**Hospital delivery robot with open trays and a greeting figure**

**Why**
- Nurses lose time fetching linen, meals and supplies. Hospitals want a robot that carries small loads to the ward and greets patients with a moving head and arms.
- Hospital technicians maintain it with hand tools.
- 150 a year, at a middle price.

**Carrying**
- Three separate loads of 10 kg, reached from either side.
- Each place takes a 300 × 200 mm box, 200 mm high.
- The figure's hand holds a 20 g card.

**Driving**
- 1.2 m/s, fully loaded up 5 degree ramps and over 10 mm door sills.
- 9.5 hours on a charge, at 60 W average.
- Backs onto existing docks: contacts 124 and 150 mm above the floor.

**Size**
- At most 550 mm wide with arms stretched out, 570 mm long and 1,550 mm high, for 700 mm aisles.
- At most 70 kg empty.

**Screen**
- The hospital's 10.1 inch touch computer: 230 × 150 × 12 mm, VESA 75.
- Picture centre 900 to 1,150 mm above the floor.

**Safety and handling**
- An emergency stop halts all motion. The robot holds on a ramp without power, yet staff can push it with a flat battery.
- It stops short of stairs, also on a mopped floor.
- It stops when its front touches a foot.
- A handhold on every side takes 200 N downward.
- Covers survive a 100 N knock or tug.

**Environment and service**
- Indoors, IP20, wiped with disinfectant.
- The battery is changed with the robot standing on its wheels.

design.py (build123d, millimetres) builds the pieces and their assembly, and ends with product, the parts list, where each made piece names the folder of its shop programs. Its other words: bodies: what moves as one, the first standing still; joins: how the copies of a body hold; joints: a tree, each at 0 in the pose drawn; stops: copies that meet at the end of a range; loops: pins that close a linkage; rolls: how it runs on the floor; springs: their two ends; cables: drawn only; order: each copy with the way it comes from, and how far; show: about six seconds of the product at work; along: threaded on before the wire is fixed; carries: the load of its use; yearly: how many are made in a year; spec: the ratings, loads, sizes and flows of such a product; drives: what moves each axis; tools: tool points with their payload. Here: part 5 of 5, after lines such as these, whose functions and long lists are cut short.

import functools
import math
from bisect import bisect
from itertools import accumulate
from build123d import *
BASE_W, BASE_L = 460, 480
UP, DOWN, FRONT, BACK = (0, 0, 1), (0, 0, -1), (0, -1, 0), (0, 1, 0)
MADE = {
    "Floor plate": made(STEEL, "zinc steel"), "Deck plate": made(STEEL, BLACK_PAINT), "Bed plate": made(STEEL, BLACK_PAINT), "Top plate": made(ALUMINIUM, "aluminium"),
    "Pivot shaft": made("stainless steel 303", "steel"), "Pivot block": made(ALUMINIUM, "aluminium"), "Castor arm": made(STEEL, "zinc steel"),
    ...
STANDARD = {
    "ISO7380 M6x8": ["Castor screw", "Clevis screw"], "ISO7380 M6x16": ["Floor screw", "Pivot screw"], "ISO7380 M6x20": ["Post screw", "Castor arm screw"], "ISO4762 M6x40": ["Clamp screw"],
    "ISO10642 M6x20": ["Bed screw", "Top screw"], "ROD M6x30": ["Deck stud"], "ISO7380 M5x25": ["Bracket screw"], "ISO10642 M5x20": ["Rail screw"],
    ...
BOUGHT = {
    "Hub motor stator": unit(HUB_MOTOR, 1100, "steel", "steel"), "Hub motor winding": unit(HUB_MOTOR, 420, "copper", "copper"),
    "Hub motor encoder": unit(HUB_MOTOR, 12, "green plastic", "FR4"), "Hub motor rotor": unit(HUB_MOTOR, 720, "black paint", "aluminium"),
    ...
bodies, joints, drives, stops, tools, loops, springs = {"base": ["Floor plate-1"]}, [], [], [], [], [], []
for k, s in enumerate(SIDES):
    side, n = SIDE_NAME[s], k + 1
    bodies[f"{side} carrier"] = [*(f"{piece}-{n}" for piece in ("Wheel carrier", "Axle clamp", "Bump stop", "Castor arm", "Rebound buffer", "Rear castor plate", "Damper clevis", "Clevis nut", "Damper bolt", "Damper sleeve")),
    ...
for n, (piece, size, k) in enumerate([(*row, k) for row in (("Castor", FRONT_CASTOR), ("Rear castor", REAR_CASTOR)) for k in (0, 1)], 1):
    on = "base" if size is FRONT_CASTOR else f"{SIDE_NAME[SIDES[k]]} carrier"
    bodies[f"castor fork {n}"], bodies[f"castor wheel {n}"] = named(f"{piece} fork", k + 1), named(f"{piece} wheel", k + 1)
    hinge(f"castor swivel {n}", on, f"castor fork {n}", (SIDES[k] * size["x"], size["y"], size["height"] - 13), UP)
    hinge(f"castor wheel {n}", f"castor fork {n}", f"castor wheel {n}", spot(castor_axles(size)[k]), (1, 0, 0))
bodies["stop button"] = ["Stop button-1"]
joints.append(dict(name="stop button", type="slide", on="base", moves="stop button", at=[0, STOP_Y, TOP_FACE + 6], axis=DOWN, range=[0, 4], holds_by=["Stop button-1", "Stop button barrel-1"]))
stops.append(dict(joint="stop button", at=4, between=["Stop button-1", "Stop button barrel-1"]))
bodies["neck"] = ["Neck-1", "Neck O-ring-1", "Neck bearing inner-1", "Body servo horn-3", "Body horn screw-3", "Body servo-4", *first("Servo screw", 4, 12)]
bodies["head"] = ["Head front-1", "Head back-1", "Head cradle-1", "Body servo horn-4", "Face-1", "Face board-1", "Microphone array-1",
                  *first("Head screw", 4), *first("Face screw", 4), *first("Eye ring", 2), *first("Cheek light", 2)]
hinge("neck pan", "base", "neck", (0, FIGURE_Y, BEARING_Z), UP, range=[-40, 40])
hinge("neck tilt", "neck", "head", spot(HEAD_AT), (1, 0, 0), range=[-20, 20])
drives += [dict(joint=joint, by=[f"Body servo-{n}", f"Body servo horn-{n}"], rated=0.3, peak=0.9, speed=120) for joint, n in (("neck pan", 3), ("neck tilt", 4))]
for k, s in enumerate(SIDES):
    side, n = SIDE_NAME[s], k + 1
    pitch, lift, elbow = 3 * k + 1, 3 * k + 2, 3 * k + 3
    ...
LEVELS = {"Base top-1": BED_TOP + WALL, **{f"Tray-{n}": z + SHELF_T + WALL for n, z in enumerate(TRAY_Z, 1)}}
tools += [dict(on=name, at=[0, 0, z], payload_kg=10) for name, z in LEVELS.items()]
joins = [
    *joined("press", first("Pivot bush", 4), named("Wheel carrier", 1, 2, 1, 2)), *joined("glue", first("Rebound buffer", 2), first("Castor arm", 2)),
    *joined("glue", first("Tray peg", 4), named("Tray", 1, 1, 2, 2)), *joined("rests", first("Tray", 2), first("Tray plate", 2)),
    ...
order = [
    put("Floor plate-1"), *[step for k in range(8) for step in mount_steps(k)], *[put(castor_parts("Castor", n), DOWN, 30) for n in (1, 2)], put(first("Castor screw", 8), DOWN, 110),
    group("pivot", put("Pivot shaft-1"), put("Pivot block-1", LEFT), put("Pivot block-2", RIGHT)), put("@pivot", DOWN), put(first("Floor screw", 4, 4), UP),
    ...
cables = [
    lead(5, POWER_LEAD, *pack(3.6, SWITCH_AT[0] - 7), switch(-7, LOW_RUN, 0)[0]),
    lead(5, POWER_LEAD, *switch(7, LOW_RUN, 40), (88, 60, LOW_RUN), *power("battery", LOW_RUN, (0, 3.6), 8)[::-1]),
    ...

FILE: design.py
product = {
    "name": "Hospital delivery service robot",
    "yearly": 150,
    "pieces": {**{name: dict(folder=name.lower().replace(" ", "_"), **piece) for name, piece in MADE.items()},
               **{name: dict(bought=size) for size, names in STANDARD.items() for name in names}, **BOUGHT},
    "bodies": bodies, "joins": joins, "joints": joints, "drives": drives, "stops": stops, "loops": loops, "springs": springs, "tools": tools, "cables": cables, "order": order,
    "rolls": {"along": FRONT, "wheels": [["left wheel", "Tyre-1"], ["right wheel", "Tyre-2"], *[[f"castor wheel {n}", *bodies[f"castor wheel {n}"]] for n in range(1, 5)]]},
    "carries": [{"on": [level_piece], "newtons": 100} for level_piece in LEVELS],
    "show": [
        {"move": {"roll": 500, "left shoulder lift": -45, "right shoulder lift": -55, "left elbow": -40, "right elbow": -40}, "seconds": 2},
        {"light": True, "seconds": 0.3},
        {"move": {"neck pan": 30, "neck tilt": -10, "left shoulder pitch": 85, "left shoulder lift": 0, "left shoulder swing": -15, "left elbow": 0}, "seconds": 1},
        {"move": {"left elbow": -50}, "seconds": 0.4},
        {"move": {"left elbow": 0}, "seconds": 0.4},
        {"move": {"neck pan": -30, "neck tilt": 12, "left shoulder pitch": 0, "left shoulder swing": 35, "right shoulder swing": 40, "right shoulder pitch": 45, "right shoulder lift": 0, "right elbow": -60}, "seconds": 1.2},
        {"move": {"roll": 0, "neck pan": 0, "neck tilt": 0, "left shoulder swing": 0, "right shoulder swing": 0, "right shoulder pitch": 0, "right elbow": 0}, "seconds": 1.7},
    ],
    "spec": {"grams": 55000,
             "size": [BASE_W, None, 1367], "volts": 25.2, "watts": 60, "ip": 20, "run_hours": 9.5, "mates": [["Screen bracket-1", "VESA 75"]]},
}
